Hand-over note after the visit to the gift shop chain

The customer wants a mechanical robot hand to sell as a desk toy for adults: a right hand with three fingers and a thumb, worked by the user's own hand, without batteries. People pick it up, play with it and lift small things. Their last toy hand went slack, so opening must be as positive as closing. It should look like machinery, with some of its works in view.

**What it has to do**
- Each finger works on its own and rolls up like a human finger, turning at least 45° at the knuckle. The thumb swings at least 45°.
- The user's fingers are up to 16 mm thick and the thumb up to 19 mm. No finger should have to move more than 20 mm.
- A 10 N pull by one finger gives 3 N at the pad of a curled robot finger. Fingers and thumb together hold 30 g.
- It survives a 30 N tug by one finger, and a 10 N push on the pad of a straight robot finger.
- It lasts 20,000 pulls per finger.
- No small piece may come out in use.

**Limits**
- With its fingers straight it fits a gift box of 200 × 85 × 65 mm inside.
- At most 60 g.
- Used indoors, up to 35 °C.

**Business**
- 100 a year, in small batches.
- Parts and labour within €40 each, with no large outlay before the first sale.

**Who makes it**
We are a small product workshop with a few mills and lathes, a laser cutter, several kinds of 3D printer and an assembly bench. Moulders, casters, sheet-metal shops and fastener dealers are all within reach.

**Design reasoning**

**Two hands in one length**

The user's hand and the robot's hand have to share 200 mm. The user's thumb needs something fixed to push against, so I put an end ring of 21.6 mm bore at the rear, on two rails. The fingers pull 18 mm rings in front of it. A 15 mm stroke stays well inside the 20 mm limit. At full pull the middle ring stops 0.5 mm short of the brace in front of the end ring.

Four inputs would be simplest, one each for three fingers and the thumb. But the outer rings already stand 23.5 mm from the middle one, and the three span 69.8 mm. A fourth makes about 93 mm, which is wider than the box. So there are three rings, and the little finger's ring also moves the thumb.

**Rolling up a finger from one pull**

A cord over three joints is the obvious choice. The finger should turn about 167° in all, or 2.9 rad. At a 5 mm lever the cord takes up 14.6 mm, so the stroke suits. But a cord only pulls. Opening would need springs, which use up part of the 10 N, and a slack cord is what the customer complains about.

I use stiff links instead. Two pull rods run from a slider to the middle segment. Two side links start on the palm above the knuckle and end on the middle segment below its joint, so turning the knuckle also turns the middle joint. A centre link does the same for the tip. At 15 mm of pull the knuckle has turned 49°, the middle joint 70° and the tip 48°. Pushing the ring opens the finger just as firmly. The price is that a finger has one shape for each ring position and can't wrap itself round an object.

Over its hooks a finger is 19.0 mm wide. A pitch of 20.7 mm leaves 1.7 mm between fingers.

**Getting 45° at the thumb**

The little finger's slider runs on one side of the palm and the thumb's axis is on the other. A rack driving the thumb's gear directly would need a pitch radius of 48.6 mm, and 15 mm of stroke would turn it only 18°. With an idler between them the thumb's gear can have a pitch radius of 18.1 mm, and 15 / 18.1 rad is 47°. The idler has 26 teeth of module 1.25. Five rack teeth and seven on the segment gear are enough, because the stroke is 3.8 tooth pitches. At 10 N a rack tooth sees 10 × 2.6 × 6 / (2.7 × 2.98²) = 6.5 MPa at its root. The train lies open on the back, which gives the customer works to look at. Mock cables and screw heads do the rest.

This train also sets the palm's thickness. The sliders' ceiling is at 5.0 mm, the idler's bore stops 1.0 mm above it and is 5.9 mm deep, and the idler is 2.7 mm thick and stands 0.3 mm proud. That gives a palm of 14.3 mm.

**What it is made of**

There are 16 different plastic pieces. Even at €1,000 a mould, tooling comes to €160 a hand in the first year, against an aim of €40. Nylon powder prints would do the job, but all 27 plastic pieces of a hand would cost more than filament, and the loads don't need them. I choose filament-printed PLA. It is stiff, carries about 45 MPa along its layers and is safe at 35 °C.

Only the six side links are steel, because a finger jammed at its root would load printed ones to over 70 MPa. A sheet-metal shop laser-cuts them flat from 0.8 mm spring steel, one shape for both sides, and deburrs them. Their eyes are cut small and opened to 2.05 mm with a carbide drill.

The layers then decide how each piece lies on the bed. Sliders print flat, and rods on a straight lower edge, so that the pull follows the layers. The gears print show face down and the thumb on its journal's end. The palm prints flat side down in 0.15 mm layers, with bridged channels. Rods, centre links, sliders and the first two segments of each finger are solid; the palm has light infill and pockets.

**Thirty-four pins that must not come out**

I could print the pivots in place, but they need gaps of about 0.3 mm, and a finger has nine pivot axes whose play adds up. Steel dowel pins of 2 mm in holes drilled 2.05 mm are tighter and should last better. Only the pivot holes in the palm and in one hook of each finger stay as printed, at 2.3 mm. Pressing the pins in could split thin PLA, and glue could reach the joint. So every pin slides in by hand and is shut in at both ends. Some are closed by neighbouring pieces. Elsewhere a small printed collar, or in the thumb the floor of the pin's hole, is melted over the pin's end. The pin through both side links is a 17.8 mm needle roller, long enough to pass through both links wherever it floats. All the pins together weigh 280 mm × 3.14 mm² × 7.85 g/cm³ = 6.9 g.

**Tugs and pushes**

A slider is a ring, a bar of 3.6 × 4.8 mm and a crosshead. An outer ring sits 3.8 mm outside its bar to clear the rail. At 30 N that bends the bar by 30 × 3.8 / 10.4 = 11 MPa, plus 2 MPa direct. The rings are worse, because flats for the rails thin their walls. I estimate 33 MPa there, still to be tested. The middle ring has two flats, so it is 4 mm high, not 3.4. Each crosshead stops against the palm at both ends of the stroke.

Two printed keepers carry flanges on the bars, so the sliders can't drop out. One thread-forming screw from the rear face holds each keeper.

A 10 N push on a straight pad, 46 mm from the knuckle, makes 0.46 N m. The pull rods shouldn't carry that into the user's finger. Each joint therefore has its own stop when straight: pegs at the knuckle, and beaks on 45° ledges at the other two.

**Putting it together**

The idler goes in first. Two lugs on its stub pass down keyways, and it turns into its working range, where the rack later keeps it. The fingers follow, greased at their link eyes and sliders, in the order index, middle, little, because the middle finger's knuckle pin passes through the little finger's empty lugs. Then come the keepers and their screws. Last, the greased thumb goes in from the palm side, the segment gear's keyed peg enters it from the back, and a cross pin locks the two. There are no cables or springs. For a repair the keepers unscrew, and a melted cap is drilled out and closed again with filament.

**Check against the brief**

- Independent fingers: met, each has its own ring and slider.
- Firm opening: the rods push as well as they pull, but the play described below is still open.
- Works in view: met, the gears lie open on the back.
- Knuckle 45°: 49° by geometry, but play in the pivots can eat into those 4°, so it isn't shown yet. The new pivots for the longer stroke must allow for it.
- Thumb 45°: missed. The teeth give 47°, but 0.16 mm of backlash at each of two meshes takes 1°, and play in the slider, bearings and key takes more. I expect about 43°. The stroke must grow from 15 to 18 mm, with a longer rack, palm and frame: 18 / 18.1 rad is 57°, and about 52° is left after play.
- Finger and thumb sizes: met, 18 and 21.6 mm. Finger travel: met, 15 mm and later 18 mm.
- 3 N at a curled pad: about 3 N at full curl before friction, so just missed; to be tested. A straight finger gives only about 1.1 N. The linkage must spread the same curl over the longer stroke: 3 × 18 / 15 = 3.6 N. The link eyes and sliders are greased, and the test must show that friction takes no more than 0.6 N.
- Holding 30 g: this needs 0.3 N. Two faces at 1.1 N and a friction of 0.3 give 0.66 N. To be tested with the thumb.
- 30 N tug: the steel side links carry it; the plastic around them is to be tested. The worst case is a straight finger jammed at its root. The rods then pull 4.3 mm from the middle joint and the two side links hold it at 0.98 mm, so each link carries 30 × 4.3 / (2 × 0.98) = 66 N, and 79 N with the longer stroke. A printed link would see over 70 MPa at 66 N and might break. The steel one is pushed endwise and runs 3.1 mm off the line of thrust. At 79 N it sees 79 × 3.1 / 1.73 + 79 / 2.9 = 169 MPa, where spring steel carries over 1,000 MPa. Buckling across its 0.8 mm would take about π² × 200,000 × 0.154 / 21² = 690 N. Its rear pin then presses on the outer lug with about 40 N over 2 × 1 mm, or 20 MPa. The lugs and hooks must be tested at 79 N. With the fingertip held, the rings are the most stressed; to be tested. With the thumb held, the little ring's 30 N all goes through the gears. A rack tooth then sees 3 × 6.5 = 20 MPa, and the segment gear's peg and key carry 30 × 18.1 N mm, or 0.54 N m. The peg and key have still to be worked out and tested.
- 10 N push: to be tested; I estimate 34 MPa in the first segment.
- 20,000 pulls: to be tested.
- Nothing comes out: every pin is shut in, but it isn't shown that this lasts. The thinnest melted caps, at the hooks, are 0.55 mm and need care, and only their threads hold the two keeper screws. If either works loose in the 20,000 pulls, the hooks must be thicker or the screws locked.
- Box: met, 177 × 74 × 55 mm, and at most 183 mm long with the longer stroke.
- Mass: estimated at 48 g, perhaps 54 g with all the solid pieces; to be weighed. The steel links are 3 g of that more than printed ones. The longer stroke adds perhaps 2 g.
- 35 °C: met, PLA softens at about 55 °C.
- 100 a year: that is two hands, or 54 printed pieces, a week. The printer and bench hours have still to be added up.
- €40: not costed. Printing without moulds and using standard pins serve it. The 22 melted caps and six laser-cut links per hand work against it. Parts and labour must be costed before release.
- No large outlay: met as far as tooling goes, since there are no moulds to buy.

The weak spot in use is play. With the ring held still, a fingertip can move 4 to 6 mm. That is the price of pins that go in by hand, but this customer has already had one slack hand, so it stays open. The palm's 2.3 mm holes must become tighter, or the customer must agree to the play on a sample, and that answer isn't in yet. The thumb's plain journal also loses much of its torque to friction if it runs dry, hence the grease.

**Short of thumb swing and grip**

The model that follows still has the 15 mm stroke. For 18 mm, new pivots have to be worked out that give each finger the same curl without its links clashing. That holds up its release.

design.py (build123d, millimetres) builds the pieces and their assembly, and ends with product, the parts list, where each made piece names the folder of its shop programs. Its other words: bodies: what moves as one, the first standing still; joins: how the copies of a body hold; joints: a tree, each at 0 in the pose drawn; stops: copies that meet at the end of a range; loops: pins that close a linkage; couples: gears, screws, belts and cables; order: each copy with the way it comes from, and how far; show: about six seconds of the product at work; stands: false if it is held, hung or bolted down; set: formed after fitting; yearly: how many are made in a year; spec: the ratings, loads, sizes and flows of such a product; turn: leaves its place by turning; drives: what moves each axis; tools: tool points with their payload. Part 1 of 2:

FILE: design.py
"""Three ring-pulled fingers and a geared thumb, printed in PLA, with steel side links.

Hand frame: X from the palm's rear face to the fingertips, Y toward the thumb, Z from the flat palm side to the back.
Finger frame: the same, with X = 0 at the knuckle and Y = 0 in the middle of the finger.
"""
import cmath
import math

from build123d import *


# ---- Fits
GAP = 0.3  # between pieces that pass each other
SIDE_GAP = 0.2  # beside an eye in its fork, and over and under a slider's flange
GUIDE_GAP = 0.15  # beside a slider's bar and its rack
SEAT_GAP = 0.1  # on each side, between printed pieces that are pushed together
GEAR_FIT, THUMB_FIT = 0.2, 0.3  # on the diameter of the big gear's stub in its drilled bore, and of the thumb's journal in its printed one
LEAD, EYE_LEAD = 0.3, 0.2  # lead-in chamfers; a thin eye has the smaller at both mouths

PIN_D, PIN_CHAMFER = 2, 0.2
RUN_HOLE = 2.05  # drilled; every pin slides in by hand, and lies captive between two closed ends
PRINT_HOLE, PRINT_ROOF = 2.3, 0.15  # the palm's pivot holes and the far hooks' seats stay as printed, with room for their roofs to sag
PASS_HOLE, SHOULDER_HOLE = 2.4, 1.2  # a straight way for a pin; the hole in a shoulder on which a pin stops
DRILL_POINT = 0.3  # length of a drill's point over its diameter
ROD_PIN_L, LINK_PIN_L, TIP_PIN_L, THUMB_PIN_L, JOINT_PIN_L, HEAD_PIN_L = 4, 5, 6, 8, 10, 14
LONG_PIN_L = 17.8  # a DIN 5402 needle roller, which reaches through both side links into the hooks
END_GAP = 0.15  # at each end of a pin
COLLAR_WALL = (0.6, 0.4)  # root and rim of the collar that is printed round a pin's way in, and heat-staked flush behind the pin
STAKE_WAY = 3.8  # room for the hot tip

# ---- The keepers' thread-forming screws
TAPPING_D, TAPPING_L, TAPPING_POINT, TAPPING_HEAD, TAPPING_RECESS = 2.2, 9.5, 1.8, (4.2, 1.8), (2, 0.5, 1.1)  # pan head, cross recess
TAPPING_PILOT, TAPPING_HOLE, TAPPING_SEAT = 1.75, 2.6, (4.7, 2)

# ---- The three fingers
PITCH = 20.7
STROKE = 15
RING_PULL, PAD_FORCE = 10, 3  # newtons: the rated pull of one of the user's fingers, and what it gives at a curled finger's pad
FINGERS = {
    "index": dict(y=PITCH, x=50.7, brow=47.2, tip=52.5, pull=8.8),
    "middle": dict(y=0, x=52.0, brow=48.0, tip=53.7, pull=4.5),
    "little": dict(y=-PITCH, x=48.8, brow=46.2, tip=51.4, pull=1.4),
}

# ---- Pivots of a straight finger (X, Z)
KNUCKLE = (0, 4.9)  # palm to first segment
MID_JOINT = (14, 6.4)  # first to middle segment
TIP_JOINT = (30.8, 4.6)  # middle to tip segment
LINK_REAR, LINK_FRONT = (5.3, 7.8), (25.5, 2.2)  # side link: palm to middle segment
ROD_REAR, ROD_FRONT = (-10.7, 2), (20.3, 2.1)  # pull rod: crosshead to middle segment
CENTRE_REAR = (8.5, 5.6)  # centre link on the first segment
CENTRE_FRONT = (28.4, 7.6)  # centre link on the tip segment

# ---- Segments; pairs are (inner, outer) from the finger's middle
TOP = 10
CHEEK_Y, CHEEK_EDGE = (3.9, 6.3), 0.9
BLIND_Y, CAP_Y = JOINT_PIN_L / 2, JOINT_PIN_L / 2 + END_GAP  # a joint pin lies between a blind end and a staked cap
HUB_R = 2.3  # hubs inside the cheeks centre the next segment
LAND_AT, LAND_R = (29.9, 7.5), 1.9  # lands inside the middle segment's cheeks close both ends of the tip's link pin
RIM_R = 5.9  # rims under the hood close the inner ends of the side links' pins up to full curl
CENTRE_T = 1.8
SLOT_Y = CENTRE_T / 2 + SIDE_GAP
RIB_W, RIB_H = 4.6, 1.1
FIRST_Y, FIRST_UNDER, FIRST_CEILING = 3.3, 2.9, 8.2
FIRST_TAIL, FIRST_SHOULDER, FIRST_FRONT, FIRST_RIB = -2.4, 8.3, 11.3, (4.3, 10.8)
GUSSET_Z, HEEL_Z = 6.1, 7.8  # a gusset from the knuckle's stop ties each cheek to its wall
MID_Y, MID_NOSE_R, MID_CEILING = 3.1, 2.5, 8.6
MID_RAMP, MID_SHOULDER, MID_FRONT, MID_WEB = 16.2, 22.2, 23.7, 24.3
MID_CHEEK_X = (21.5, 35.3)
MOUTH_X, MOUTH_L, MOUTH_W = 15.1, 5, 3.4
TIP_Y, TIP_TOP, FORK_END, TIP_RIB_BACK = 3.2, 9.4, 31.3, 8
PAD_L, PAD_Y, PAD_HEEL_R, PAD_EDGE = 14.7, 5.7, 3.4, 0.4
KEYHOLE_D, KEYHOLE_BACK, KEYHOLE_W = 5, 7, 1.8
KEYHOLE_H = 6  # the keyhole's depth

# ---- Stops that keep a straight finger from bending backward
KNUCKLE_STOP_X = (5.6, 6.8)  # a peg on each side of the first segment meets the palm's link lug from below
MID_BEAK, MID_BEAK_SWEEP = (10.6, 8), 4  # the middle segment's beak lands on a 45 degree ledge under the first segment's bridge
TIP_BEAK, TIP_LEDGE_X = (24.4, 6), 25.7  # the tip's beak lands on a 45 degree ledge of the middle segment
BEAK_H = 0.6  # height of a beak's blunt end

# ---- Links
EYE_R = 2.0
LINK_Y = (6.5, 7.3)  # a side link is flat spring steel, and passes outside the cheeks and the knuckle's boss
LINK_HEEL, LINK_KNEE, LINK_EYE_R = 8.6, 15.3, 2.3
LINK_H = 3.6
ROD_Y, ROD_EYE_Y, ROD_JOG, ROD_H, ROD_NECK_R = (2.1, 4), (3, 4.5), (14.3, 17.5), 2.6, 2
EAR_Y = ROD_EYE_Y[1] + SIDE_GAP  # an ear behind the side link carries the rod pin's outer end
ROD_PIN_Y = (1.7, 5.7)  # the shoulder in the wall and the staked cap in the ear, which keep that pin off both links
CENTRE_BELLY = (6, 18.4)
CENTRE_WAIST, CENTRE_WAIST_X = 5.1, (12.6, 14.4)  # it passes under the middle joint's pin
CENTRE_ARCH, CENTRE_ARCH_R = (21, 3.1), 1.6  # and arches over the hook's pin
CENTRE_NECK, CENTRE_NECK_R = (26.8, 4.1), 1.3  # and over the tip's pin at full curl
HOOK_Y, HOOK_H, HOOK_TAIL, HOOK_BAR = (7.5, 9.5), 4.2, 2, (2.5, 4.3)
HOOK_PIN_Y = (LONG_PIN_L + SEAT_GAP) / 2  # the long pin ends in a blind seat in the far hook and behind a staked cap in the near one

# ---- Staked pins of the segments: pivot, the face that the pin enters, the cap behind it, and the end of the drilled hole
FIRST_PINS = [(CENTRE_REAR, -CHEEK_Y[0], -LINK_PIN_L / 2 - END_GAP, LINK_PIN_L / 2), (MID_JOINT, -CHEEK_Y[1], -CAP_Y, BLIND_Y)]
MIDDLE_PINS = [(TIP_JOINT, -CHEEK_Y[1], -CAP_Y, BLIND_Y),
               (LINK_FRONT, -HOOK_Y[1], -HOOK_PIN_Y, CHEEK_Y[1]),  # one pin carries both side links, from hook to hook
               *[(ROD_FRONT, s * CHEEK_Y[1], s * ROD_PIN_Y[1], s * ROD_PIN_Y[0]) for s in (1, -1)]]

# ---- Sliders
RING_X, RING_Y = -16.4, 23.5
RING_BORE, RING_D, RING_H = 18, 22.8, 3.4
RING_CROWN, BLEND_END, BLEND_ANGLE, BLEND_R = 0.35, -0.5, 30, 14
MIDDLE_RING_H, MIDDLE_BLEND_R = 4, 5  # the middle ring is higher, to make up for its two flats, and blends into both sides of its bar
BAR_Y, BAR_W, BAR_H = 19.7, 3.6, 4.8
FLANGE, FLANGE_Z = 1.4, 2.2  # square flange that rides on a keeper's lip, from the palm's rear face to the crosshead
HEAD_REAR, HEAD_Y, HEAD_NOSE = 34.6, 7.6, 2.1  # the crosshead is as high as the bar, and runs under the same ceiling
HEAD_FRONT = ROD_REAR[0] + HEAD_NOSE
HEAD_CORNER = 1.6  # bevelled, to leave a printable wall toward the thumb's seat

# ---- Palm
PALM_H, CEILING, BACK_EDGE = 14.3, BAR_H + SIDE_GAP, 0.4
REAR_Y, LITTLE_SIDE, THUMB_SIDE = (-24.2, 25.5), -31.9, 31.4
FLANK_X, FLANK_R = (19.5, 39.5, 41.5), 20
FLANK_CHAMFER = 1.2  # small enough to leave a printable wall at the rear corner
BLOCK_Y, LIP_X, LIP_Z = 9.3, 3.6, 10.9
LUG_Y, LUG_R = (FIRST_Y + SIDE_GAP, 5.2), 5.3
LUG_BOSS_Y, LUG_BOSS_R = 6, 2  # bosses outside the knuckle's lugs close both ends of its pin
LINK_BLIND_Y = 8.7  # a side link's pin goes in from the finger's bay, and ends blind in the outer lug
LINK_PIN_Y = LINK_BLIND_Y - END_GAP - LINK_PIN_L / 2
STOP_Y, RIB_END = 6.4, 47.4  # shoulders that stop a crosshead; end of the ribs between the fingers
HEEL_SWEEP_R = 8.9  # room for the side link's heel
SLIT_X, SLIT_FLOOR = 42.3, 11
LEDGE_X, LEDGE_H, LEDGE_NOTCH = (43.3, 50), 4.5, 1.8
PANEL_X, PANEL_T = 51, 0.4  # raised panel over the ledge, with a bevelled front edge
GUIDE_END = HEAD_REAR - STROKE
KEEPER_AT = (GUIDE_END / 2, PITCH / 2)  # the keepers are pieces of their own
KEEPER_SEAT, KEEPER_H, KEEPER_LAND = (16, 7.6), 3.2, 0.4  # length and width of the seat, whose sloping ends brace the rails
KEEPER_RIDGE = KEEPER_SEAT[0] / 2 - KEEPER_H + KEEPER_LAND  # half the length of its flat top, and of its key
KEEPER_ROOM = 0.3  # head room under the seat's bridged roof
KEEPER_KEY_W, KEEPER_SCREW_Z = 5, 7.4  # a screw from the rear face draws each keeper's key against the end of its socket
POCKET_X, POCKET_WALL = (2, 17), 1.4  # lightening pockets over the ceiling
HEAD_POCKET_Y = 4  # those over a crosshead leave it a land on each side
POCKET_Z, OUTER_POCKET_Z = 10.6, 11.8  # their roofs, under the gears and clear of them
RAIL_Y, RAIL_H, RAIL_TAPER = (10.7, 12.8), 4.4, (-44, -51.5)
END_RING_X, END_RING_BORE, END_RING_D, END_RING_H = -58.2, 21.6, 27, 4.4
FRAME_CROWN = 0.8
BRACE_X, BRACE_BORE, BRACE_D, BRACE_H = -31.5, 23.6, 28, 3.6
SCREWS = [(4.4, -12.8), (4.5, 8.3), (36.8, -26.7), (42.2, 21.8)]
SCREW_SEAT_D, SCREW_SEAT_H, SCREW_SEAT_EDGE, SCREW_D, SCREW_SLOT, SCREW_EDGE = 7, 1.4, 0.3, 5.2, 0.7, 0.3
LOOM_D = 1.5
LOOMS = [  # mock cables on the back (X, Y)
    [(34.5, 26.2), (47.4, 26.2), (50.5, 23.5), (53.6, 23.5)],
    [(34.5, 22.6), (41.2, 13.6), (41.2, 11.4)],
    [(34.5, 19.6), (39.4, 13.2), (39.6, 10.8)],
    [(42.3, 5.7), (48.2, 5.7), (50.6, 3), (52.4, 2.6)],
    [(39.5, -14.3), (46.3, -14.3), (49, -17.4)],
]
PLUG_X, PLUG_Y, PLUG_D, PLUG_RIBS = (33, 34), (17.3, 28.4), (4.6, 3.2), (17.9, 19.3, 20.7)
PLUG_BEAD_Y, PLUG_BEAD_D, PLUG_BEADS = (21.8, 27.6), 0.9, (-40, 0, 40)  # lengthwise ribs, and their angles from the crown

# ---- Thumb drive: 20 degree involute, short teeth
MODULE, PRESSURE, ADDENDUM, DEDENDUM, THINNING = 1.25, 20, 1.1, 1.5, 0.08
GEAR_TEETH, SECTOR_TEETH, SECTOR_CUT, RACK_TEETH = 26, 29, 7, 5
GEAR_R, SECTOR_R, TOOTH_PITCH = MODULE * GEAR_TEETH / 2, MODULE * SECTOR_TEETH / 2, MODULE * math.pi
GEAR_AT, THUMB_BEARING = (24.5, -1.3), 110
THUMB_AT = (GEAR_AT[0] + (GEAR_R + SECTOR_R) * math.cos(math.radians(THUMB_BEARING)),
            GEAR_AT[1] + (GEAR_R + SECTOR_R) * math.sin(math.radians(THUMB_BEARING)))
FLOOR_Z, GEAR_Z, GEAR_T = 11.6, 11.9, 2.7
GEAR_RECESS_R, SECTOR_RECESS_R, GEAR_PAD_R = 18.1, 19.8, 7.5
STUB_D, STUB_L, STUB_BEARING, STUB_BORE = 8.8, 5.6, 3.3, 5.6  # a hollow stub
BAYONET_R, BAYONET_W, BAYONET_AIM = 5.7, 2.6, 110  # two lugs on the stub turn under a 45 degree roof in the bore
KEYWAY_AIM = 180  # they go in by two keyways, 60 degrees beyond the gear's swing
WINDOW_R, WINDOW_W, WINDOW_CORNER = (4.8, 11.3), 8.4, 1.2
DIMPLE_D, DIMPLE_H, DIMPLE_R, DIMPLES = 3, 1.6, 11.2, (0, -29, -142)
SCORE_W, SCORE_H = 0.8, 0.6
SCORES = [((3.4, 0), (8, 0)), ((3, -1.7), (5.6, -3.1)), ((-4.2, -3.3), (-6.2, -4.8)), ((7.2, 5.2), (9, 2.4))]
RACK_X, RACK_LINE, RACK_BACK, RACK_ENDS = 27, GEAR_AT[1] - GEAR_R, -22, (2.2, 0.8)
RACK_SLOT_X, RACK_SLOT_Y = (8.5, 43.8), (RACK_BACK - GUIDE_GAP, RACK_LINE + ADDENDUM + GAP)
RISER_Z = 6.5  # up to here the rack's riser is flush with its bar, well clear of the ledge under the slot
BOSS_D, JOURNAL_D, COLLAR_D, COLLAR_H, SEAT = 16.2, 12.1, 15.6, 2, 1.2
HUB_TOP_D, HUB_LAND, HUB_GROOVE = 11.8, 0.5, (2.4, 3.1)
HUB_TIE = 0.8
SECTOR_DIMPLES = [(-5.7, -8.1), (2.9, -10.4)]
SECTOR_SCORES = [((1.2, -4.2), (1.8, -6.4)), ((0, -11.8), (-2.6, -12.8))]  # timing: with the little ring forward, the first points at the big gear's centre
PEG_D, PEG_L, PEG_NOSE = 5.5, 18, 0.8  # the peg reaches down to the hole in the thumb's root
PEG_KEY, PEG_KEY_L = (1.6, 4.1), 8

# ---- Thumb: X the way it bends, -Z away from the palm
THUMB_AIM = -88
THUMB_W, THUMB_LEAN, THUMB_OFFSET = 10, 20, -5.5
THUMB_ROOT = [(-5.8, 0), (-4, -12.4, 2), (-0.4, -14, 3.6), (3, -12.6, 3), (4.6, 0)]
THUMB_KNUCKLE, THUMB_KNUCKLE_D, THUMB_KNUCKLE_FLAT = (1.6, -17.6), 10.6, 3.6
THUMB_MID, THUMB_MID_SIZE, THUMB_MID_BEND = (7.2, -24.6), (15, 10.6, 3), 35
THUMB_PAD, THUMB_PAD_SIZE, THUMB_PAD_BEND = (25.8, -31.4), (17.4, 9.6, 4.4), 74
THUMB_DIMPLE = (-4.8, -0.6, -3.9)
THUMB_CAP_X = -THUMB_PIN_L / 2 - END_GAP  # that pin lies between a blind end and a staked cap
THUMB_RIM_X = THUMB_DIMPLE[0] - (THUMB_CAP_X - THUMB_DIMPLE[0]) * RUN_HOLE ** 2 / (DIMPLE_D ** 2 - RUN_HOLE ** 2)  # the floor as printed, before the hot tip sinks it
THUMB_MID_RIB, THUMB_NOTCH = (6, 1.8), (1.6, 1.8)
THUMB_NECK_W, THUMB_NECK_L = 6.6, 16

ALONG_Y = dict(dir=(0, 1, 0))
LOW = (Align.CENTER, Align.CENTER, Align.MIN)
HIGH = (Align.CENTER, Align.CENTER, Align.MAX)


# ---------------------------------------------------------------- sketches and tools
def side(y):
    """The plane of a side view (X, Z) at y."""
    return Plane.XZ.offset(-y)


def outline(plane, *corners):
    """A closed outline, counter-clockwise through points (u, v) and round circles (u, v, r); a negative r is a hollow."""
    spots = [(complex(*c[:2]), c[2] if len(c) > 2 else 0) for c in corners]
    ahead = spots[1:] + spots[:1]
    normals = [(q - p) / abs(q - p) * cmath.exp(-1j * math.acos((r - s) / abs(q - p))) for (p, r), (q, s) in zip(spots, ahead)]
    uv = lambda c: (c.real, c.imag)
    with BuildSketch(plane) as sketch:
        with BuildLine():
            for (p, r), (q, s), before, n in zip(spots, ahead, normals[-1:] + normals, normals):
                if r:
                    sweep_by = math.copysign(cmath.phase(n / before if r > 0 else before / n) % math.tau, r)
                    ThreePointArc(uv(p + r * before), uv(p + r * before * cmath.exp(0.5j * sweep_by)), uv(p + r * n))
                Line(uv(p + r * n), uv(q + s * n))
        make_face()
    return sketch.sketch


def block(x, y, z):
    """A box between the pairs x, y and z."""
    return Solid.make_box(*(abs(b - a) for a, b in (x, y, z)), Plane(tuple(min(pair) for pair in (x, y, z))))


def bore(at, y0, y1, d, lead=LEAD, blind=False):
    """A pivot hole along Y, entered at y0 through a lead-in; a blind one ends in the drill's point."""
    r, depth = d / 2, abs(y1 - y0)
    mouth = Plane((at[0], y0, at[1]), x_dir=(0, math.copysign(1, y1 - y0), 0), z_dir=(1, 0, 0))
    with BuildPart() as hole:
        revolve(outline(mouth, (0, 0), (depth + blind * DRILL_POINT * d, 0), (depth, r), *dict.fromkeys([(lead, r), (0, r + lead)])), Axis(mouth.origin, mouth.x_dir))
    return hole.part


def through(at, y0, y1, d, lead=LEAD):
    """A pivot hole along Y with a lead-in at both mouths."""
    with BuildPart() as hole:
        add(bore(at, y0, y1, d, lead))
        add(bore(at, y1, y0, d, lead))
    return hole.part


def shaft(start, direction, d, length):
    """A plain cylinder from a point."""
    return Solid.make_cylinder(d / 2, length, Plane(start, z_dir=direction))


def printed_bore(at, y0, y1):
    """A pivot hole along Y that stays as printed: 45 degree shoulders carry a flat roof."""
    r, roof = PRINT_HOLE / 2, PRINT_HOLE / 2 + PRINT_ROOF
    shoulder, flat = r / math.sqrt(2), r * math.sqrt(2) - roof
    with BuildPart() as hole:
        with BuildSketch(side(y0)):
            with Locations(at):
                Circle(r)
                Polygon((0, 0), (shoulder, shoulder), (flat, roof), (-flat, roof), (-shoulder, shoulder), align=None)
        extrude(amount=y1 - y0, **ALONG_Y)
    return hole.part


def collar_rim(face, cap, d=RUN_HOLE):
    """The y at which a collar on that face ends, if it is to fill its hole from the face down to cap."""
    r, (root, rim) = d / 2, (d / 2 + wall for wall in COLLAR_WALL)
    return face + (face - cap) * r ** 2 / ((root ** 2 + root * rim + rim ** 2) / 3 - r ** 2)


def closure(at, face, cap, staked, d=RUN_HOLE):
    """What closes a pin's way in: a collar on the face as printed, and once staked a flush cap of the same volume."""
    out = (0, math.copysign(1, face - cap), 0)
    if staked:
        return shaft((at[0], cap, at[1]), out, d, abs(face - cap))
    rim = collar_rim(face, cap, d)
    with BuildPart() as collar:
        with Locations(Plane((at[0], face, at[1]), z_dir=out)):
            Cone(*(d / 2 + wall for wall in COLLAR_WALL), abs(rim - face), align=LOW)
        add(bore(at, rim, cap, d, SEAT_GAP), mode=Mode.SUBTRACT)
    return collar.part


def plate(profile, y0, y1, edge, faces=slice(-1, None)):
    """A side profile from y0 to y1, with the rim of its outer face rounded."""
    with BuildPart() as part:
        extrude(outline(side(y0), *profile), y1 - y0, **ALONG_Y)
        fillet([e for f in part.faces().filter_by(Axis.Y).sort_by(Axis.Y)[faces] for e in f.edges()], edge)
    return part.part


def rib(x0, x1, z, width=RIB_W, height=RIB_H):
    """The half-round rib on a segment's back."""
    with BuildPart() as part:
        with BuildSketch(Plane.YZ.offset(x0)):
            with BuildLine():
                ThreePointArc((-width / 2, z), (0, z + height), (width / 2, z))
                Line((width / 2, z), (-width / 2, z))
            make_face()
        extrude(amount=x1 - x0)
    return part.part


def ring(bore_d, outer_d, height, crown):
    """A finger ring of barrel section: both walls bulge by crown."""
    inner, outer = bore_d / 2, outer_d / 2
    with BuildPart() as part:
        with BuildSketch(Plane.XZ):
            with BuildLine():
                Line((inner + crown, 0), (outer - crown, 0))
                ThreePointArc((outer - crown, 0), (outer, height / 2), (outer - crown, height))
                Line((outer - crown, height), (inner + crown, height))
                ThreePointArc((inner + crown, height), (inner, height / 2), (inner + crown, 0))
            make_face()
        revolve(axis=Axis.Z)
    return part.part


def teeth(count, angles):
    """Involute teeth of a wheel of count teeth, on the given angles, with the root circle."""
    pitch_r, alpha = MODULE * count / 2, math.radians(PRESSURE)
    base_r, root_r, tip_r = pitch_r * math.cos(alpha), pitch_r - DEDENDUM, pitch_r + ADDENDUM
    involute = lambda a: math.tan(a) - a
    half = lambda r: (TOOTH_PITCH / 2 - THINNING) / (2 * pitch_r) + involute(alpha) - involute(math.acos(min(base_r / r, 1)))
    radii = [root_r + (tip_r - root_r) * k / 5 for k in range(6)]
    flank = [(r * math.cos(half(r)), r * math.sin(half(r))) for r in radii]
    other = [(x, -y) for x, y in flank]
    with BuildSketch() as tooth:
        with BuildLine():
            Spline(other)
            ThreePointArc(other[-1], (tip_r, 0), flank[-1])
            Spline(flank)
            Polyline(flank[0], (root_r - 1, 0), other[0])
        make_face()
    with BuildSketch() as wheel:
        Circle(root_r)
        for angle in angles:
            add(tooth.sketch, rotation=angle)
    return wheel.sketch


def crosshead_plan(rear, front, y, half):
    """The plan of a crosshead or of its pocket, with bevelled rear corners."""
    return outline(Plane.XY, (rear, y - half + HEAD_CORNER), (rear + HEAD_CORNER, y - half), (front, y - half), (front, y + half), (rear + HEAD_CORNER, y + half), (rear, y + half - HEAD_CORNER))


def peg(grow=0.0):
    """The segment gear's peg or its socket, down from Z = 0, the key toward the back of the thumb."""
    r, (key_w, key_reach) = (PEG_D + grow) / 2, PEG_KEY
    nose = r - PEG_NOSE if grow else PEG_NOSE  # the socket ends in a 45 degree roof
    end = PEG_NOSE - PEG_L - grow
    with BuildPart() as part:
        revolve(outline(Plane.XZ, (0, end - nose), (r - nose, end - nose), (r, end), (r, 0), (0, 0)), Axis.Z)
        low = -PEG_KEY_L - 3 * grow
        extrude(outline(side(0), (-key_reach - grow, low), (0, low - key_reach), (0, 0), (-key_reach - grow, 0)), (key_w + grow) / 2, both=True)
    return part.part


# ---------------------------------------------------------------- palm
def back_z(x, y):
    """Height of the palm's back, which slopes down toward each finger."""
    f = min(FINGERS.values(), key=lambda f: abs(f["y"] - y))
    return PALM_H - (PALM_H - LIP_Z) * max(x - f["brow"], 0) / (f["x"] + LIP_X - f["brow"])


def loom(points):
    """A mock cable, half sunk in the back, with round ends."""
    with BuildPart() as cable:
        with BuildLine() as path:
            FilletPolyline(*points, radius=LOOM_D) if len(points) > 2 else Line(*points)
        with BuildSketch(Plane(path.line @ 0, z_dir=path.line % 0)):
            Circle(LOOM_D / 2)
        sweep()
        fillet([e for f in cable.faces().filter_by(GeomType.PLANE) for e in f.edges()], LOOM_D / 3)
    return cable.part


def mock_screw():
    """A domed head, quartered by its cross, standing on the floor of its seat."""
    r = SCREW_D / 2
    with BuildPart() as head:
        with BuildSketch(Plane.XZ):
            with BuildLine():
                Polyline((0, SCREW_SEAT_H), (0, 0), (r, 0), (r, 0.4))
                TangentArc((0, SCREW_SEAT_H), (r, 0.4), tangent=(1, 0))
            make_face()
        revolve(axis=Axis.Z)
        with BuildSketch():  # four quarters with rounded corners
            Circle(r)
            Rectangle(SCREW_SEAT_D, SCREW_SLOT, mode=Mode.SUBTRACT)
            Rectangle(SCREW_SLOT, SCREW_SEAT_D, mode=Mode.SUBTRACT)
            fillet(vertices(), 2 * SCREW_EDGE)
        extrude(amount=SCREW_SEAT_H, mode=Mode.INTERSECT)
    return head.part


def knuckle_block(f, staked):
    """The front of the palm for one finger: four lugs under a sloping hood, in the finger's frame."""
    rear, brow = FLANK_X[2] - f["x"], f["brow"] - f["x"]
    outer_slot, under = LINK_Y[1] + SIDE_GAP, LINK_REAR[1] - EYE_R
    slot_rear = LINK_REAR[0] - LINK_EYE_R - GAP
    with BuildPart() as part:
        extrude(outline(side(0), (rear, 0), (0.3, 0), (LIP_X, under), (*LINK_REAR, EYE_R), (LIP_X, LIP_Z), (brow, PALM_H), (rear, PALM_H)), BLOCK_Y, **ALONG_Y)
        add(block((rear, 20), (0, STOP_Y), (0, CEILING)), mode=Mode.SUBTRACT)
        with BuildSketch(side(LUG_Y[0])):  # round cheek of the knuckle, on a flat
            with Locations(KNUCKLE):
                Circle(LUG_R)
            split(bisect_by=Plane.XZ, keep=Keep.BOTTOM)
        extrude(amount=LUG_Y[1] - LUG_Y[0], **ALONG_Y)
        # bay for the first segment, slot for the side link and room for its heel
        add(block((-LUG_R, 20), (0, LUG_Y[0]), (0, TOP + GAP)), mode=Mode.SUBTRACT)
        add(block((LIP_X, 20), (0, LUG_Y[0]), (0, PALM_H)), mode=Mode.SUBTRACT)
        with BuildSketch(side(0)):  # vault over the first segment's rims
            with Locations(KNUCKLE):
                Circle(RIM_R + GAP)
            split(bisect_by=Plane.XZ.offset(-TOP), keep=Keep.BOTTOM)
        extrude(amount=LUG_Y[0], mode=Mode.SUBTRACT, **ALONG_Y)
        add(block((slot_rear, 20), (LUG_Y[1], outer_slot), (0, PALM_H)), mode=Mode.SUBTRACT)
        heel = LINK_REAR[0] - HEEL_SWEEP_R
        add(block((heel, 20), (LUG_Y[1], outer_slot), (0, TOP)), mode=Mode.SUBTRACT)
        add(block((rear, 20), (0, ROD_Y[1] + SIDE_GAP), (0, ROD_H + GAP)), mode=Mode.SUBTRACT)
        with Locations(Plane((KNUCKLE[0], LUG_Y[1], KNUCKLE[1]), z_dir=(0, 1, 0))):
            Cone(LUG_BOSS_R + LUG_BOSS_Y - LUG_Y[1], LUG_BOSS_R, LUG_BOSS_Y - LUG_Y[1], align=LOW)
        # another boss brings the inner lug up to the side link
        add(shaft((LINK_REAR[0], LUG_Y[1], LINK_REAR[1]), (0, 1, 0), 2 * EYE_R, LINK_Y[0] - SIDE_GAP - LUG_Y[1]))
        add(printed_bore(LINK_REAR, LUG_Y[0], LINK_BLIND_Y), mode=Mode.SUBTRACT)
        add(bore(LINK_REAR, LUG_Y[0], LUG_Y[1], PRINT_HOLE, EYE_LEAD), mode=Mode.SUBTRACT)
        mirror(about=Plane.XZ)
        # the knuckle's pin stops on the blind end in the far boss; the near boss is staked shut behind it
        way = pin_side(f)
        add(printed_bore(KNUCKLE, -CAP_Y, CAP_Y), mode=Mode.SUBTRACT)
        add(bore(KNUCKLE, way * LUG_BOSS_Y, 0, PRINT_HOLE, 0), mode=Mode.SUBTRACT)
        add(knuckle_way(way), mode=Mode.SUBTRACT)
        add(closure(KNUCKLE, way * LUG_BOSS_Y, way * CAP_Y, staked, PRINT_HOLE))
    return part.part


def knuckle_way(way):
    """The notch in the outer wall through which the knuckle's pin is put in and staked, in the finger's frame."""
    start, low = LINK_Y[1] + SIDE_GAP, KNUCKLE[1] - STAKE_WAY / 2
    with BuildPart() as notch:
        with BuildSketch(side(way * start)):
            with Locations(KNUCKLE):
                Circle(STAKE_WAY / 2)
            with Locations((KNUCKLE[0], low)):
                Rectangle(2 * LIP_X, LINK_REAR[1] - EYE_R - low, align=Align.MIN)
        extrude(amount=way * (THUMB_SIDE - PITCH - start), **ALONG_Y)
    return notch.part


def pin_side(f):
    """The flank from which a finger's knuckle pin goes in."""
    return 1 if f["y"] > 0 else -1


def make_palm(staked=True):
    index, middle, little = FINGERS.values()
    flank_y = PITCH + BLOCK_Y
    with BuildPart() as palm:
        with BuildSketch() as plan:
            Polygon((0, REAR_Y[0]), (FLANK_X[0], LITTLE_SIDE), (FLANK_X[1], LITTLE_SIDE), (FLANK_X[2], -flank_y), (FLANK_X[2], flank_y),
                    (FLANK_X[1], THUMB_SIDE), (THUMB_AT[0] - 2, THUMB_SIDE), (0, REAR_Y[1]), align=None)
            fillet(plan.vertices().sort_by_distance((FLANK_X[0], LITTLE_SIDE, 0))[0], FLANK_R)
        extrude(amount=PALM_H)
        chamfer([e for e in palm.edges().group_by(Axis.Z)[0] if e.center().Y < REAR_Y[0] and e.center().X < FLANK_X[1]], FLANK_CHAMFER)
        chamfer([e for e in palm.edges().group_by(Axis.Z)[-1] if e.center().X < FLANK_X[1]], BACK_EDGE)

        # knuckle blocks, with the webs and slits between them
        for f in FINGERS.values():
            add(knuckle_block(f, staked).moved(Pos(f["x"], f["y"])))
        for a, b in ((index, middle), (little, middle)):
            y, slit = (a["y"] + b["y"]) / 2, PITCH - 2 * BLOCK_Y
            add(block((FLANK_X[2], RIB_END), (y - slit / 2, y + slit / 2), (0, SLIT_FLOOR)))
            add(block((FLANK_X[2], SLIT_X + slit), (y - slit / 2, y + slit / 2), (0, PALM_H)))
            with BuildSketch(Plane.XY.offset(SLIT_FLOOR)):
                with Locations((SLIT_X + slit, y)):
                    SlotOverall(2 * slit, slit)
            extrude(amount=PALM_H, mode=Mode.SUBTRACT)
            add(loom([(SLIT_X + 0.5, y, SLIT_FLOOR), (RIB_END - 0.3, y, SLIT_FLOOR)]))
            # the round cheeks lie open between the fingers
            half = PITCH / 2 - LINK_Y[1] - SIDE_GAP
            add(block((RIB_END, 70), (y - half, y + half), (0, LINK_REAR[1] - EYE_R)), mode=Mode.SUBTRACT)
        # ledge, panel and pilaster on the thumb side
        with BuildPart():
            extrude(outline(side(flank_y), (LEDGE_X[0], LEDGE_H), (PANEL_X, LEDGE_H), (PANEL_X, back_z(PANEL_X, PITCH)), (index["brow"], PALM_H), (LEDGE_X[0], PALM_H)), PANEL_T, **ALONG_Y)
            extrude(outline(Plane.XY, (PANEL_X, flank_y), (PANEL_X, THUMB_SIDE), (PANEL_X + flank_y - THUMB_SIDE, THUMB_SIDE)), PALM_H, dir=(0, 0, 1), mode=Mode.SUBTRACT)
        extrude(outline(side(flank_y), (LEDGE_X[0], 0), (LEDGE_X[1], 0), (LEDGE_X[1] + 1.5, LEDGE_H), (LEDGE_X[0], LEDGE_H)), THUMB_SIDE - flank_y, **ALONG_Y)
        add(block((FLANK_X[1], LEDGE_X[0] - LEDGE_NOTCH), (flank_y - 1, THUMB_SIDE), (0, FLOOR_Z)))
        add(block((LEDGE_X[0] - LEDGE_NOTCH, LEDGE_X[0]), (flank_y, THUMB_SIDE - 0.6), (LEDGE_H, FLOOR_Z)))
        add(knuckle_way(pin_side(index)).moved(Pos(index["x"], index["y"])), mode=Mode.SUBTRACT)
        # the middle finger's knuckle pin passes the little finger's lugs
        add(shaft((middle["x"], -PITCH / 2, KNUCKLE[1]), (0, -1, 0), PASS_HOLE, PITCH), mode=Mode.SUBTRACT)

        # frame: two rails, the brace and the end ring
        for s in (1, -1):
            rail = [(RAIL_TAPER[1], s * RAIL_Y[0]), (0, s * RAIL_Y[0]), (0, s * RAIL_Y[1]), (RAIL_TAPER[0], s * RAIL_Y[1]), (RAIL_TAPER[1], s * (RAIL_Y[0] + 0.6))]
            extrude(outline(Plane.XY, *rail[::s]), RAIL_H, dir=(0, 0, 1))
        add(ring(END_RING_BORE, END_RING_D, END_RING_H, FRAME_CROWN).moved(Pos(END_RING_X, 0)))
        add(ring(BRACE_BORE, BRACE_D, BRACE_H, FRAME_CROWN).moved(Pos(BRACE_X, 0)) & block((END_RING_X, BRACE_X), (-RAIL_Y[0] - 1, RAIL_Y[0] + 1), (0, RAIL_H)))

        # thumb boss, gear recesses and their bores
        with Locations(THUMB_AT):
            Cylinder(BOSS_D / 2, FLOOR_Z, align=LOW)
        with BuildSketch(Plane.XY.offset(FLOOR_Z)):
            with Locations(GEAR_AT):
                Circle(GEAR_RECESS_R)
            with Locations(THUMB_AT):
                Circle(SECTOR_RECESS_R)
        extrude(amount=PALM_H, mode=Mode.SUBTRACT)
        with Locations((*GEAR_AT, FLOOR_Z)):
            Cylinder(GEAR_PAD_R, GEAR_Z - FLOOR_Z - 0.1, align=LOW)
        add(gear_bore().moved(Pos(*GEAR_AT, GEAR_Z) * Rot(0, 0, KEYWAY_AIM)), mode=Mode.SUBTRACT)
        r = (JOURNAL_D + THUMB_FIT) / 2
        with BuildSketch(Plane.XZ.offset(-THUMB_AT[1])):
            with Locations((THUMB_AT[0], 0)):
                Polygon((0, 0), (r + SEAT, 0), (r, SEAT), (r, FLOOR_Z), (0, FLOOR_Z), align=None)
        revolve(axis=Axis((*THUMB_AT, 0), (0, 0, 1)), mode=Mode.SUBTRACT)

        # palm side: channels, crosshead pockets, keeper seats and the rack's slot
        outer, (near, far) = BAR_Y + BAR_W / 2 + GUIDE_GAP, (KEEPER_AT[1] + s * KEEPER_SEAT[1] / 2 for s in (-1, 1))
        haunch = CEILING - KEEPER_H - KEEPER_ROOM  # over a keeper, 45 degree haunches shorten the ceiling's bridges
        for left, right, low, high in ((-outer, -far, 0, haunch), (-near, near, haunch, haunch), (far, outer, haunch, 0)):
            section = [(left, 0), (right, 0), (right, CEILING - high), (right - high, CEILING), (left + low, CEILING), (left, CEILING - low)]
            extrude(outline(Plane.YZ, *dict.fromkeys(section)), GUIDE_END, dir=(1, 0, 0), mode=Mode.SUBTRACT)
        for f in FINGERS.values():
            front = f["x"] + HEAD_FRONT
            extrude(crosshead_plan(GUIDE_END, front, f["y"], HEAD_Y + GAP), CEILING, dir=(0, 0, 1), mode=Mode.SUBTRACT)
            add(block((front, f["x"] - LUG_R), (f["y"] - STOP_Y, f["y"] + STOP_Y), (0, CEILING)), mode=Mode.SUBTRACT)
        extrude(keeper_side(SIDE_GAP, KEEPER_ROOM).moved(Pos(KEEPER_AT[0], 0)), far, both=True, mode=Mode.SUBTRACT)
        for y in (KEEPER_AT[1], -KEEPER_AT[1]):
            half = KEEPER_KEY_W / 2 + SEAT_GAP
            add(block((KEEPER_AT[0] - KEEPER_RIDGE, KEEPER_AT[0] + KEEPER_RIDGE + SIDE_GAP), (y - half, y + half), (0, POCKET_Z)), mode=Mode.SUBTRACT)
            with Locations(Plane((0, y, KEEPER_SCREW_Z), z_dir=(-1, 0, 0))):
                CounterBoreHole(TAPPING_HOLE / 2, TAPPING_SEAT[0] / 2, TAPPING_SEAT[1], KEEPER_AT[0])
        add(block(RACK_SLOT_X, RACK_SLOT_Y, (CEILING - GAP, PALM_H)), mode=Mode.SUBTRACT)

        # lightening pockets: over the bars, which run on a land at each end; beside the rack's slot; behind each knuckle; over two crossheads
        for length, channel in (((POCKET_X[0], RACK_SLOT_X[0] - POCKET_WALL), (-outer, -far)), (POCKET_X, (-near, near)), (POCKET_X, (far, outer))):
            add(block(length, channel, (KEEPER_H + KEEPER_ROOM, POCKET_Z)), mode=Mode.SUBTRACT)
        add(block((GUIDE_END + HEAD_CORNER, little["x"] + HEAD_FRONT), (little["y"] - HEAD_Y - GAP, RACK_SLOT_Y[0] - POCKET_WALL), (0, OUTER_POCKET_Z)), mode=Mode.SUBTRACT)
        for f in FINGERS.values():
            with Locations((f["x"], f["y"])):
                add(block((HEAD_FRONT, -LUG_R), (-STOP_Y, STOP_Y), (0, POCKET_Z if f is middle else OUTER_POCKET_Z)), mode=Mode.SUBTRACT)
        for f, rear in ((index, GUIDE_END + HEAD_CORNER), (middle, GEAR_AT[0] + GEAR_PAD_R)):
            add(block((rear, f["x"] + HEAD_FRONT), (f["y"] - HEAD_POCKET_Y, f["y"] + HEAD_POCKET_Y), (0, POCKET_Z)), mode=Mode.SUBTRACT)

        # ornament: screw heads, cables and a ribbed plug
        with Locations(*[(x, y, PALM_H - SCREW_SEAT_H) for x, y in SCREWS]):
            Cylinder(SCREW_SEAT_D / 2, SCREW_SEAT_H, align=LOW, mode=Mode.SUBTRACT)
            with Locations((0, 0, SCREW_SEAT_H)):
                Cone(SCREW_SEAT_D / 2, SCREW_SEAT_D / 2 + SCREW_SEAT_EDGE, SCREW_SEAT_EDGE, align=HIGH, mode=Mode.SUBTRACT)
            add(mock_screw())
        for points in LOOMS:
            add(loom([(x, y, back_z(x, y) - 0.05) for x, y in points]))
        add(mock_plug())
    return palm.part


def gear_bore():
    """The blind bore for the big gear's stub: a bearing, a chamber for the bayonet's lugs under it, and their keyways on X."""
    r, wide, floor = (STUB_D + GEAR_FIT) / 2, BAYONET_R + GAP, -STUB_L - GAP
    roof = SIDE_GAP - STUB_BEARING - GEAR_FIT / 2
    with BuildPart() as hole:
        revolve(outline(Plane.XZ, (0, floor), (wide, floor), (wide, roof - wide + r), (r, roof), (r, -LEAD - SEAT_GAP), (r + LEAD + SEAT_GAP, 0), (0, 0)), Axis.Z)
        with BuildSketch():
            Circle(wide + SEAT_GAP)
            Rectangle(3 * wide, BAYONET_W + 2 * GAP, mode=Mode.INTERSECT)
        extrude(amount=floor)
    return hole.part


def mock_plug():
    """The tapered, ribbed plug from which the mock cables run."""
    start, end = (Vector(x, y, PALM_H - 0.3) for x, y in zip(PLUG_X, PLUG_Y))
    length, (wide, narrow) = (end - start).length, (d / 2 for d in PLUG_D)
    with BuildPart() as plug:
        with Locations(Plane(start, z_dir=end - start)):
            Cone(wide, narrow, length, align=LOW)
        fillet([e for f in plug.faces().filter_by(GeomType.PLANE) for e in f.edges()], 0.5)
        for y in PLUG_RIBS:
            along = y - PLUG_Y[0]
            with Locations(Plane(start + (end - start) * (along / length), z_dir=end - start)):
                Torus(wide + (narrow - wide) * along / length - 0.15, 0.45)
        for angle in PLUG_BEADS:
            out = Vector(0, 0, 1).rotate(Axis(start, end - start), angle)
            a, b = (start + (end - start) * t + out * (wide + (narrow - wide) * t - 0.15) for t in ((y - PLUG_Y[0]) / length for y in PLUG_BEAD_Y))
            add(shaft(a, b - a, PLUG_BEAD_D, (b - a).length))
        split(bisect_by=Plane.XY.offset(PALM_H - 0.2))
    return plug.part


def keeper_side(longer=0.0, higher=0.0):
    """The side view of a keeper's middle, or of its seat."""
    end, land, top = KEEPER_SEAT[0] / 2 + longer, KEEPER_LAND + higher - longer, KEEPER_H + higher
    return outline(side(0), (-end, 0), (end, 0), (end, land), (KEEPER_RIDGE, top), (-KEEPER_RIDGE, top), (-end, land))


def make_keeper():
    """Carries the flanges of two sliders on square lips as long as the guide; the origin lies under its key, -Y toward the middle bar."""
    inner, outer = BAR_W / 2 + GUIDE_GAP - KEEPER_AT[1], BAR_Y - BAR_W / 2 - GUIDE_GAP - KEEPER_AT[1]
    end, lip, rebate, neck = GUIDE_END / 2 - SEAT_GAP, FLANGE_Z - SIDE_GAP, FLANGE + GAP - GUIDE_GAP, KEEPER_SEAT[1] / 2 + SEAT_GAP
    with BuildPart() as keeper:
        for edge, s in ((inner, -1), (outer, 1)):
            section = [(s * neck, 0), (edge, 0), (edge, lip), (edge - s * rebate, lip), (edge - s * rebate, KEEPER_H), (s * neck, KEEPER_H)]
            extrude(outline(Plane.YZ, *section[::s]), end, both=True)
        chamfer([e for e in keeper.edges().filter_by(Axis.Y) if e.center().Z > 0], LEAD)
        extrude(keeper_side(), neck, both=True)
        Box(2 * KEEPER_RIDGE, KEEPER_KEY_W, KEEPER_SCREW_Z + KEEPER_KEY_W / 2, align=LOW)
        chamfer(keeper.edges().group_by(Axis.Z)[-1], LEAD)
        add(through((0, KEEPER_SCREW_Z), -KEEPER_RIDGE, KEEPER_RIDGE, TAPPING_PILOT).rotate(Axis.Z, 90), mode=Mode.SUBTRACT)
    return keeper.part


# ---------------------------------------------------------------- sliders
def bar_line(f):
    """Where a slider's bar runs, and the sides on which it has a flange."""
    way = (f["y"] > 0) - (f["y"] < 0)
    return way * BAR_Y, (-way,) if way else (-1, 1)


def slider(f):
    """Ring, bar and crosshead, in the hand's frame, pushed fully forward."""
    y, flanges = bar_line(f)
    ring_y, pin = RING_Y * y / BAR_Y, (f["x"] + ROD_REAR[0], ROD_REAR[1])
    start, nose, rim_r = RING_X + RING_BORE / 2 - 0.6, pin[0] + HEAD_NOSE, RING_D / 2 - RING_CROWN - 0.1
    if y:  # an outer ring overhangs its bar, and blends into it on that side
        height, blends = RING_H, [(-flanges[0], BLEND_ANGLE, BLEND_END, BLEND_R)]
    else:
        height, angle = MIDDLE_RING_H, math.asin((BAR_W / 2 + MIDDLE_BLEND_R) / (rim_r + MIDDLE_BLEND_R))
        blends = [(s, math.degrees(angle), RING_X + (rim_r + MIDDLE_BLEND_R) * math.cos(angle), MIDDLE_BLEND_R) for s in (1, -1)]
    with BuildPart() as part:
        add(block((start, HEAD_REAR), (y - BAR_W / 2, y + BAR_W / 2), (0, BAR_H)))
        for s in flanges:  # each runs out into the bar at 45 degrees
            root, rim = y + s * BAR_W / 2, y + s * (BAR_W / 2 + FLANGE)
            extrude(outline(Plane.XY.offset(FLANGE_Z), *[(-FLANGE, root), (HEAD_REAR, root), (HEAD_REAR, rim), (0, rim)][::s]), BAR_H - FLANGE_Z, dir=(0, 0, 1))
        for out, angle, end, radius in blends:
            rim, flank = Vector(RING_X, ring_y) + Vector(rim_r, 0).rotate(Axis.Z, out * angle), (end, y + out * BAR_W / 2)
            with BuildSketch():
                with BuildLine():
                    Polyline(rim, (RING_X, ring_y), (end, y), flank)
                    RadiusArc(flank, rim, out * radius)
                make_face()
            extrude(amount=height, dir=(0, 0, 1))
        with Locations((RING_X, ring_y)):
            Cylinder(RING_BORE / 2 + 1.5, BAR_H, align=LOW, mode=Mode.SUBTRACT)
            add(ring(RING_BORE, RING_D, height, RING_CROWN))
        for s in (1, -1):  # flats where the ring passes a rail
            add(block((END_RING_X, start), (s * (RAIL_Y[0] - SIDE_GAP), s * (RAIL_Y[1] + GAP)), (0, BAR_H)), mode=Mode.SUBTRACT)
        extrude(crosshead_plan(HEAD_REAR, nose, f["y"], HEAD_Y), BAR_H, dir=(0, 0, 1))
        lower, upper = part.faces().sort_by(Axis.X)[-1].edges().filter_by(Axis.Y).sort_by(Axis.Z)
        chamfer(lower, 0.6)
        chamfer(part.edges().filter_by(Axis.Y).sort_by_distance(upper.center())[0], 1)
        for s in (1, -1):
            add(block((pin[0] - ROD_REAR[1] - GAP, nose), (f["y"] + s * (ROD_Y[0] - SIDE_GAP), f["y"] + s * (ROD_Y[1] + SIDE_GAP)), (0, BAR_H)), mode=Mode.SUBTRACT)
        # the walls of the crosshead's pocket close both ends of the rods' pin
        add(bore(pin, f["y"] - HEAD_Y, f["y"] + HEAD_Y, RUN_HOLE), mode=Mode.SUBTRACT)
    return part.part


def make_index_slider():
    return slider(FINGERS["index"])


def make_middle_slider():
    return slider(FINGERS["middle"])


def make_little_slider():
    """The little finger's slider carries the rack up through the palm."""
    f = FINGERS["little"]
    centres = [RACK_X + k * TOOTH_PITCH for k in range(RACK_TEETH)]
    rear, front, nose = centres[0] - RACK_ENDS[0], centres[-1] + RACK_ENDS[1], f["x"] + HEAD_FRONT
    root, tip, top, flush = RACK_LINE - DEDENDUM, RACK_LINE + ADDENDUM, GEAR_Z + GEAR_T, -BAR_Y - BAR_W / 2
    half = lambda y: (TOOTH_PITCH / 2 - THINNING) / 2 - (y - RACK_LINE) * math.tan(math.radians(PRESSURE))
    with BuildPart() as rack:
        with BuildSketch(Plane.XY.offset(BAR_H)):
            with Locations(*[(x, 0) for x in centres]):
                Polygon((-half(root), root), (half(root), root), (half(tip), tip), (-half(tip), tip), align=None)
            with Locations((rear, RACK_BACK)):
                Rectangle(front + 1 - rear, root - RACK_BACK, align=Align.MIN)
        extrude(amount=top - BAR_H)
        # 45 degree slopes under the teeth, the back and the front end
        extrude(outline(Plane.YZ.offset(rear), (flush, RISER_Z), (flush, BAR_H), (root, BAR_H), (root, FLOOR_Z - (tip - root)), (tip + 0.1, FLOOR_Z + 0.1), (tip + 0.1, top), (RACK_BACK, top), (RACK_BACK, RISER_Z + flush - RACK_BACK)),
                front - rear, dir=(1, 0, 0), mode=Mode.INTERSECT)
        extrude(outline(side(RACK_BACK), (nose - 1, BAR_H), (front, BAR_H), (front, BAR_H + front - nose + 1)), tip - RACK_BACK, mode=Mode.SUBTRACT, **ALONG_Y)
    with BuildPart() as part:
        add(slider(f))
        add(rack.part)
    return part.part


# ---------------------------------------------------------------- fingers
def on_slope(beak, x):
    """The point at x on the 45 degree face on which a beak lands."""
    return x, beak[1] + beak[0] - x

def make_first_segment(staked=True):
    cheek_r = (TOP - FIRST_UNDER) / 2
    heel = [(FIRST_SHOULDER, TOP), (FIRST_SHOULDER, HEEL_Z), (MID_JOINT[0] - 1.2, FIRST_UNDER)]
    gusset = [*heel[:2], (KNUCKLE_STOP_X[1], GUSSET_Z), (KNUCKLE_STOP_X[1], FIRST_UNDER)]
    with BuildPart() as part:
        extrude(outline(side(0), (FIRST_TAIL + 1.5, FIRST_UNDER + 1.5, 1.5), (FIRST_FRONT - 1.4, FIRST_UNDER), on_slope(MID_BEAK, FIRST_FRONT), (FIRST_FRONT, TOP), (FIRST_TAIL + 3.5, TOP - 3.5, 3.5)), FIRST_Y, **ALONG_Y)
        add(block((FIRST_TAIL, FIRST_FRONT), (0, SLOT_Y), (0, FIRST_CEILING)), mode=Mode.SUBTRACT)
        with BuildSketch(side(0)):  # room for the middle segment's beak, over its ledge
            with Locations(MID_JOINT):
                Circle(MID_BEAK_SWEEP)
            Polygon(on_slope(MID_BEAK, FIRST_SHOULDER), on_slope(MID_BEAK, MID_JOINT[0]), (MID_JOINT[0], TOP), align=None, mode=Mode.INTERSECT)
        extrude(amount=FIRST_Y, mode=Mode.SUBTRACT, **ALONG_Y)
        extrude(outline(side(FIRST_Y), *gusset, heel[-1], (*MID_JOINT, HUB_R), (FIRST_FRONT, TOP)), CHEEK_Y[0] - FIRST_Y, **ALONG_Y)
        add(plate([*heel, (MID_JOINT[0], TOP - cheek_r, cheek_r)], *CHEEK_Y, CHEEK_EDGE))
        with BuildSketch(side(FIRST_Y)):  # the knuckle's stop, hollowed to fit the palm's link lug
            with Locations((KNUCKLE_STOP_X[0], FIRST_UNDER)):
                Rectangle(KNUCKLE_STOP_X[1] - KNUCKLE_STOP_X[0], LINK_REAR[1] - FIRST_UNDER, align=Align.MIN)
            with Locations(LINK_REAR):
                Circle(EYE_R, mode=Mode.SUBTRACT)
        extrude(amount=LUG_Y[1] - SIDE_GAP - FIRST_Y, **ALONG_Y)
        with BuildSketch(side(RIB_W / 2)):  # the rim, about the knuckle
            with Locations(KNUCKLE):
                Circle(RIM_R)
            Polygon((FIRST_TAIL + 1, FIRST_CEILING), (FIRST_RIB[0], FIRST_CEILING), (KNUCKLE[0] + 1, TOP + 2), align=None, mode=Mode.INTERSECT)
        extrude(amount=FIRST_Y - RIB_W / 2, **ALONG_Y)
        mirror(about=Plane.XZ)
        add(rib(*FIRST_RIB, TOP))
        add(through(KNUCKLE, -FIRST_Y, FIRST_Y, RUN_HOLE), mode=Mode.SUBTRACT)
        add(shaft((CENTRE_REAR[0], -CHEEK_Y[0], CENTRE_REAR[1]), (0, -1, 0), STAKE_WAY, CHEEK_Y[1]) & block((KNUCKLE_STOP_X[1], 20), (0, -20), (0, TOP)), mode=Mode.SUBTRACT)
        for at, face, cap, end in FIRST_PINS:
            add(bore(at, face, end, RUN_HOLE, 0, blind=True), mode=Mode.SUBTRACT)
            add(closure(at, face, cap, staked))
    return part.part


def hook():
    """The hook outside a middle segment's cheek, which closes over the side link's front eye."""
    rear, (bar, front) = LINK_FRONT[0] - HOOK_TAIL, (LINK_FRONT[0] + x for x in HOOK_BAR)
    nose = [(front, 0), (front - 0.5, HOOK_H - 0.5, 0.5)]
    with BuildPart() as part:
        add(plate([(rear + 1, 1, 1), *nose, (rear + 1, HOOK_H - 1, 1)], *HOOK_Y, LEAD))
        extrude(outline(side(CHEEK_Y[0]), (bar, 0), *nose, (bar, HOOK_H)), HOOK_Y[0] - CHEEK_Y[0], **ALONG_Y)
    return part.part


def make_middle_segment(staked=True):
    (rear, front), eye_r, ledge = MID_CHEEK_X, ROD_FRONT[1], on_slope(TIP_BEAK, TIP_LEDGE_X)
    step = [(MID_WEB, 0), (MID_WEB, ledge[1] - (ledge[0] - MID_WEB)), ledge, on_slope(TIP_BEAK, MID_FRONT), (MID_FRONT, TOP)]
    hub_y, wall_y = TIP_Y + SIDE_GAP, ROD_EYE_Y[0] - SIDE_GAP
    with BuildPart() as part:
        extrude(outline(side(0), (*MID_JOINT, MID_NOSE_R), (ROD_FRONT[0] - 2.6, ROD_H + 0.6), (*ROD_FRONT, eye_r), *step, (MID_RAMP, TOP)), MID_Y, **ALONG_Y)
        extrude(outline(side(0), MID_BEAK, on_slope(MID_BEAK, MID_JOINT[0] - 2), (MID_JOINT[0], MID_BEAK[1] + BEAK_H), (MID_BEAK[0] + 0.4, MID_BEAK[1] + BEAK_H)), MID_Y, **ALONG_Y)
        extrude(outline(side(MID_Y), (MID_SHOULDER, 0), *step, (MID_SHOULDER, TOP)), CHEEK_Y[0] - MID_Y, **ALONG_Y)
        add(plate([(MID_SHOULDER, 0), (front - TOP / 2, TOP / 2, TOP / 2), (rear + 2.5, TOP - 2.5, 2.5)], *CHEEK_Y, CHEEK_EDGE))
        add(hook())
        for (x, z), r in ((TIP_JOINT, HUB_R), (LAND_AT, LAND_R)):
            with Locations(Plane((x, hub_y, z), z_dir=(0, 1, 0))):
                Cone(r, r + CHEEK_Y[0] - hub_y, CHEEK_Y[0] - hub_y, align=LOW)
        with BuildSketch(side(wall_y)):  # room for the rod's eye and its neck
            with Locations(ROD_FRONT):
                Circle(eye_r + GAP)
                Polygon((0, 0), (0, -eye_r), (eye_r + 0.6, -eye_r), (eye_r + GAP, 0), align=None)
                Polygon((0, 0), (0, eye_r), (-2 * eye_r, ROD_NECK_R / 2), (-2 * eye_r, 0), align=None)
        extrude(amount=EAR_Y - wall_y, mode=Mode.SUBTRACT, **ALONG_Y)
        extrude(outline(side(EAR_Y), (*ROD_FRONT, eye_r), (MID_FRONT, 0), (MID_FRONT, 2 * eye_r)), CHEEK_Y[1] - EAR_Y, **ALONG_Y)
        extrude(outline(side(0), (0, 0), (TIP_LEDGE_X, 0), (TIP_LEDGE_X, MID_CEILING), (MID_RAMP, MID_CEILING), (MID_JOINT[0], MID_JOINT[1] - 0.4), (0, MID_JOINT[1] - 0.4)), SLOT_Y, mode=Mode.SUBTRACT, **ALONG_Y)
        add(bore(ROD_FRONT, wall_y, 0, SHOULDER_HOLE, 0), mode=Mode.SUBTRACT)
        mirror(about=Plane.XZ)
        # the rib, cut on the slant at its rear, and the oval mouth there
        add(rib(MID_RAMP, MID_FRONT - 0.4, TOP))
        extrude(outline(side(-RIB_W), (MID_RAMP, TOP), (MID_RAMP + 3.6, TOP + 2), (MID_RAMP, TOP + 2)), 2 * RIB_W, mode=Mode.SUBTRACT, **ALONG_Y)
        with BuildSketch(Plane.XY.offset(MID_JOINT[1] - 1.2)):
            with Locations((MOUTH_X, 0)):
                Ellipse(MOUTH_L / 2, MOUTH_W / 2)
        extrude(amount=TOP, mode=Mode.SUBTRACT)
        add(bore(MID_JOINT, -MID_Y, MID_Y, RUN_HOLE), mode=Mode.SUBTRACT)
        add(printed_bore(LINK_FRONT, HOOK_Y[0], HOOK_PIN_Y), mode=Mode.SUBTRACT)
        add(shaft((TIP_JOINT[0], -CHEEK_Y[1], TIP_JOINT[1]), (0, -1, 0), STAKE_WAY, HOOK_Y[1]), mode=Mode.SUBTRACT)
        for at, face, cap, end in MIDDLE_PINS:
            add(bore(at, face, end, RUN_HOLE, 0, blind=True), mode=Mode.SUBTRACT)
            add(closure(at, face, cap, staked))
    return part.part


def tip_segment(f):
    end, r = f["tip"], TIP_TOP / 2
    heel, ear = end - PAD_L + PAD_HEEL_R, TIP_TOP - CENTRE_FRONT[1]
    root = CENTRE_FRONT[0] - ear + 0.2
    with BuildPart() as part:
        extrude(outline(side(-TIP_Y), (*TIP_JOINT, TIP_JOINT[1]), (heel + 1, 0), (heel + 1, TIP_TOP), (CENTRE_FRONT[0] - ear, TIP_TOP)), 2 * TIP_Y, **ALONG_Y)
        extrude(outline(side(-TIP_Y), TIP_BEAK, on_slope(TIP_BEAK, root), (root, CENTRE_FRONT[1]), (TIP_BEAK[0], TIP_BEAK[1] + BEAK_H)), 2 * TIP_Y, **ALONG_Y)
        add(plate([(heel, PAD_HEEL_R, PAD_HEEL_R), (end - r, r, r), (heel, TIP_TOP - PAD_HEEL_R, PAD_HEEL_R)], -PAD_Y, PAD_Y, PAD_EDGE, slice(None)))
        add(rib(FORK_END, end - TIP_RIB_BACK, TIP_TOP))
        # fork for the centre link, and the keyhole in the underside
        add(block((0, FORK_END), (-SLOT_Y, SLOT_Y), (0, TIP_TOP)), mode=Mode.SUBTRACT)
        add(block((FORK_END, FORK_END + 3), (-SLOT_Y, SLOT_Y), (0, CENTRE_FRONT[1])), mode=Mode.SUBTRACT)
        add(block((FORK_END, end - KEYHOLE_BACK), (-KEYHOLE_W / 2, KEYHOLE_W / 2), (0, KEYHOLE_H)), mode=Mode.SUBTRACT)
        with Locations((end - KEYHOLE_BACK, 0, 0)):
            Cylinder(KEYHOLE_D / 2, KEYHOLE_H, align=LOW, mode=Mode.SUBTRACT)
        with Locations((end - KEYHOLE_BACK, 0, KEYHOLE_H)):
            Cone(KEYHOLE_D / 2, 0.5, KEYHOLE_D / 2 - 0.5, align=LOW, mode=Mode.SUBTRACT)
        add(bore(TIP_JOINT, -TIP_Y, TIP_Y, RUN_HOLE), mode=Mode.SUBTRACT)
        add(bore(CENTRE_FRONT, -TIP_Y, TIP_Y, RUN_HOLE, EYE_LEAD), mode=Mode.SUBTRACT)
    return part.part


def make_index_tip():
    return tip_segment(FINGERS["index"])


def make_middle_tip():
    return tip_segment(FINGERS["middle"])


def make_little_tip():
    return tip_segment(FINGERS["little"])
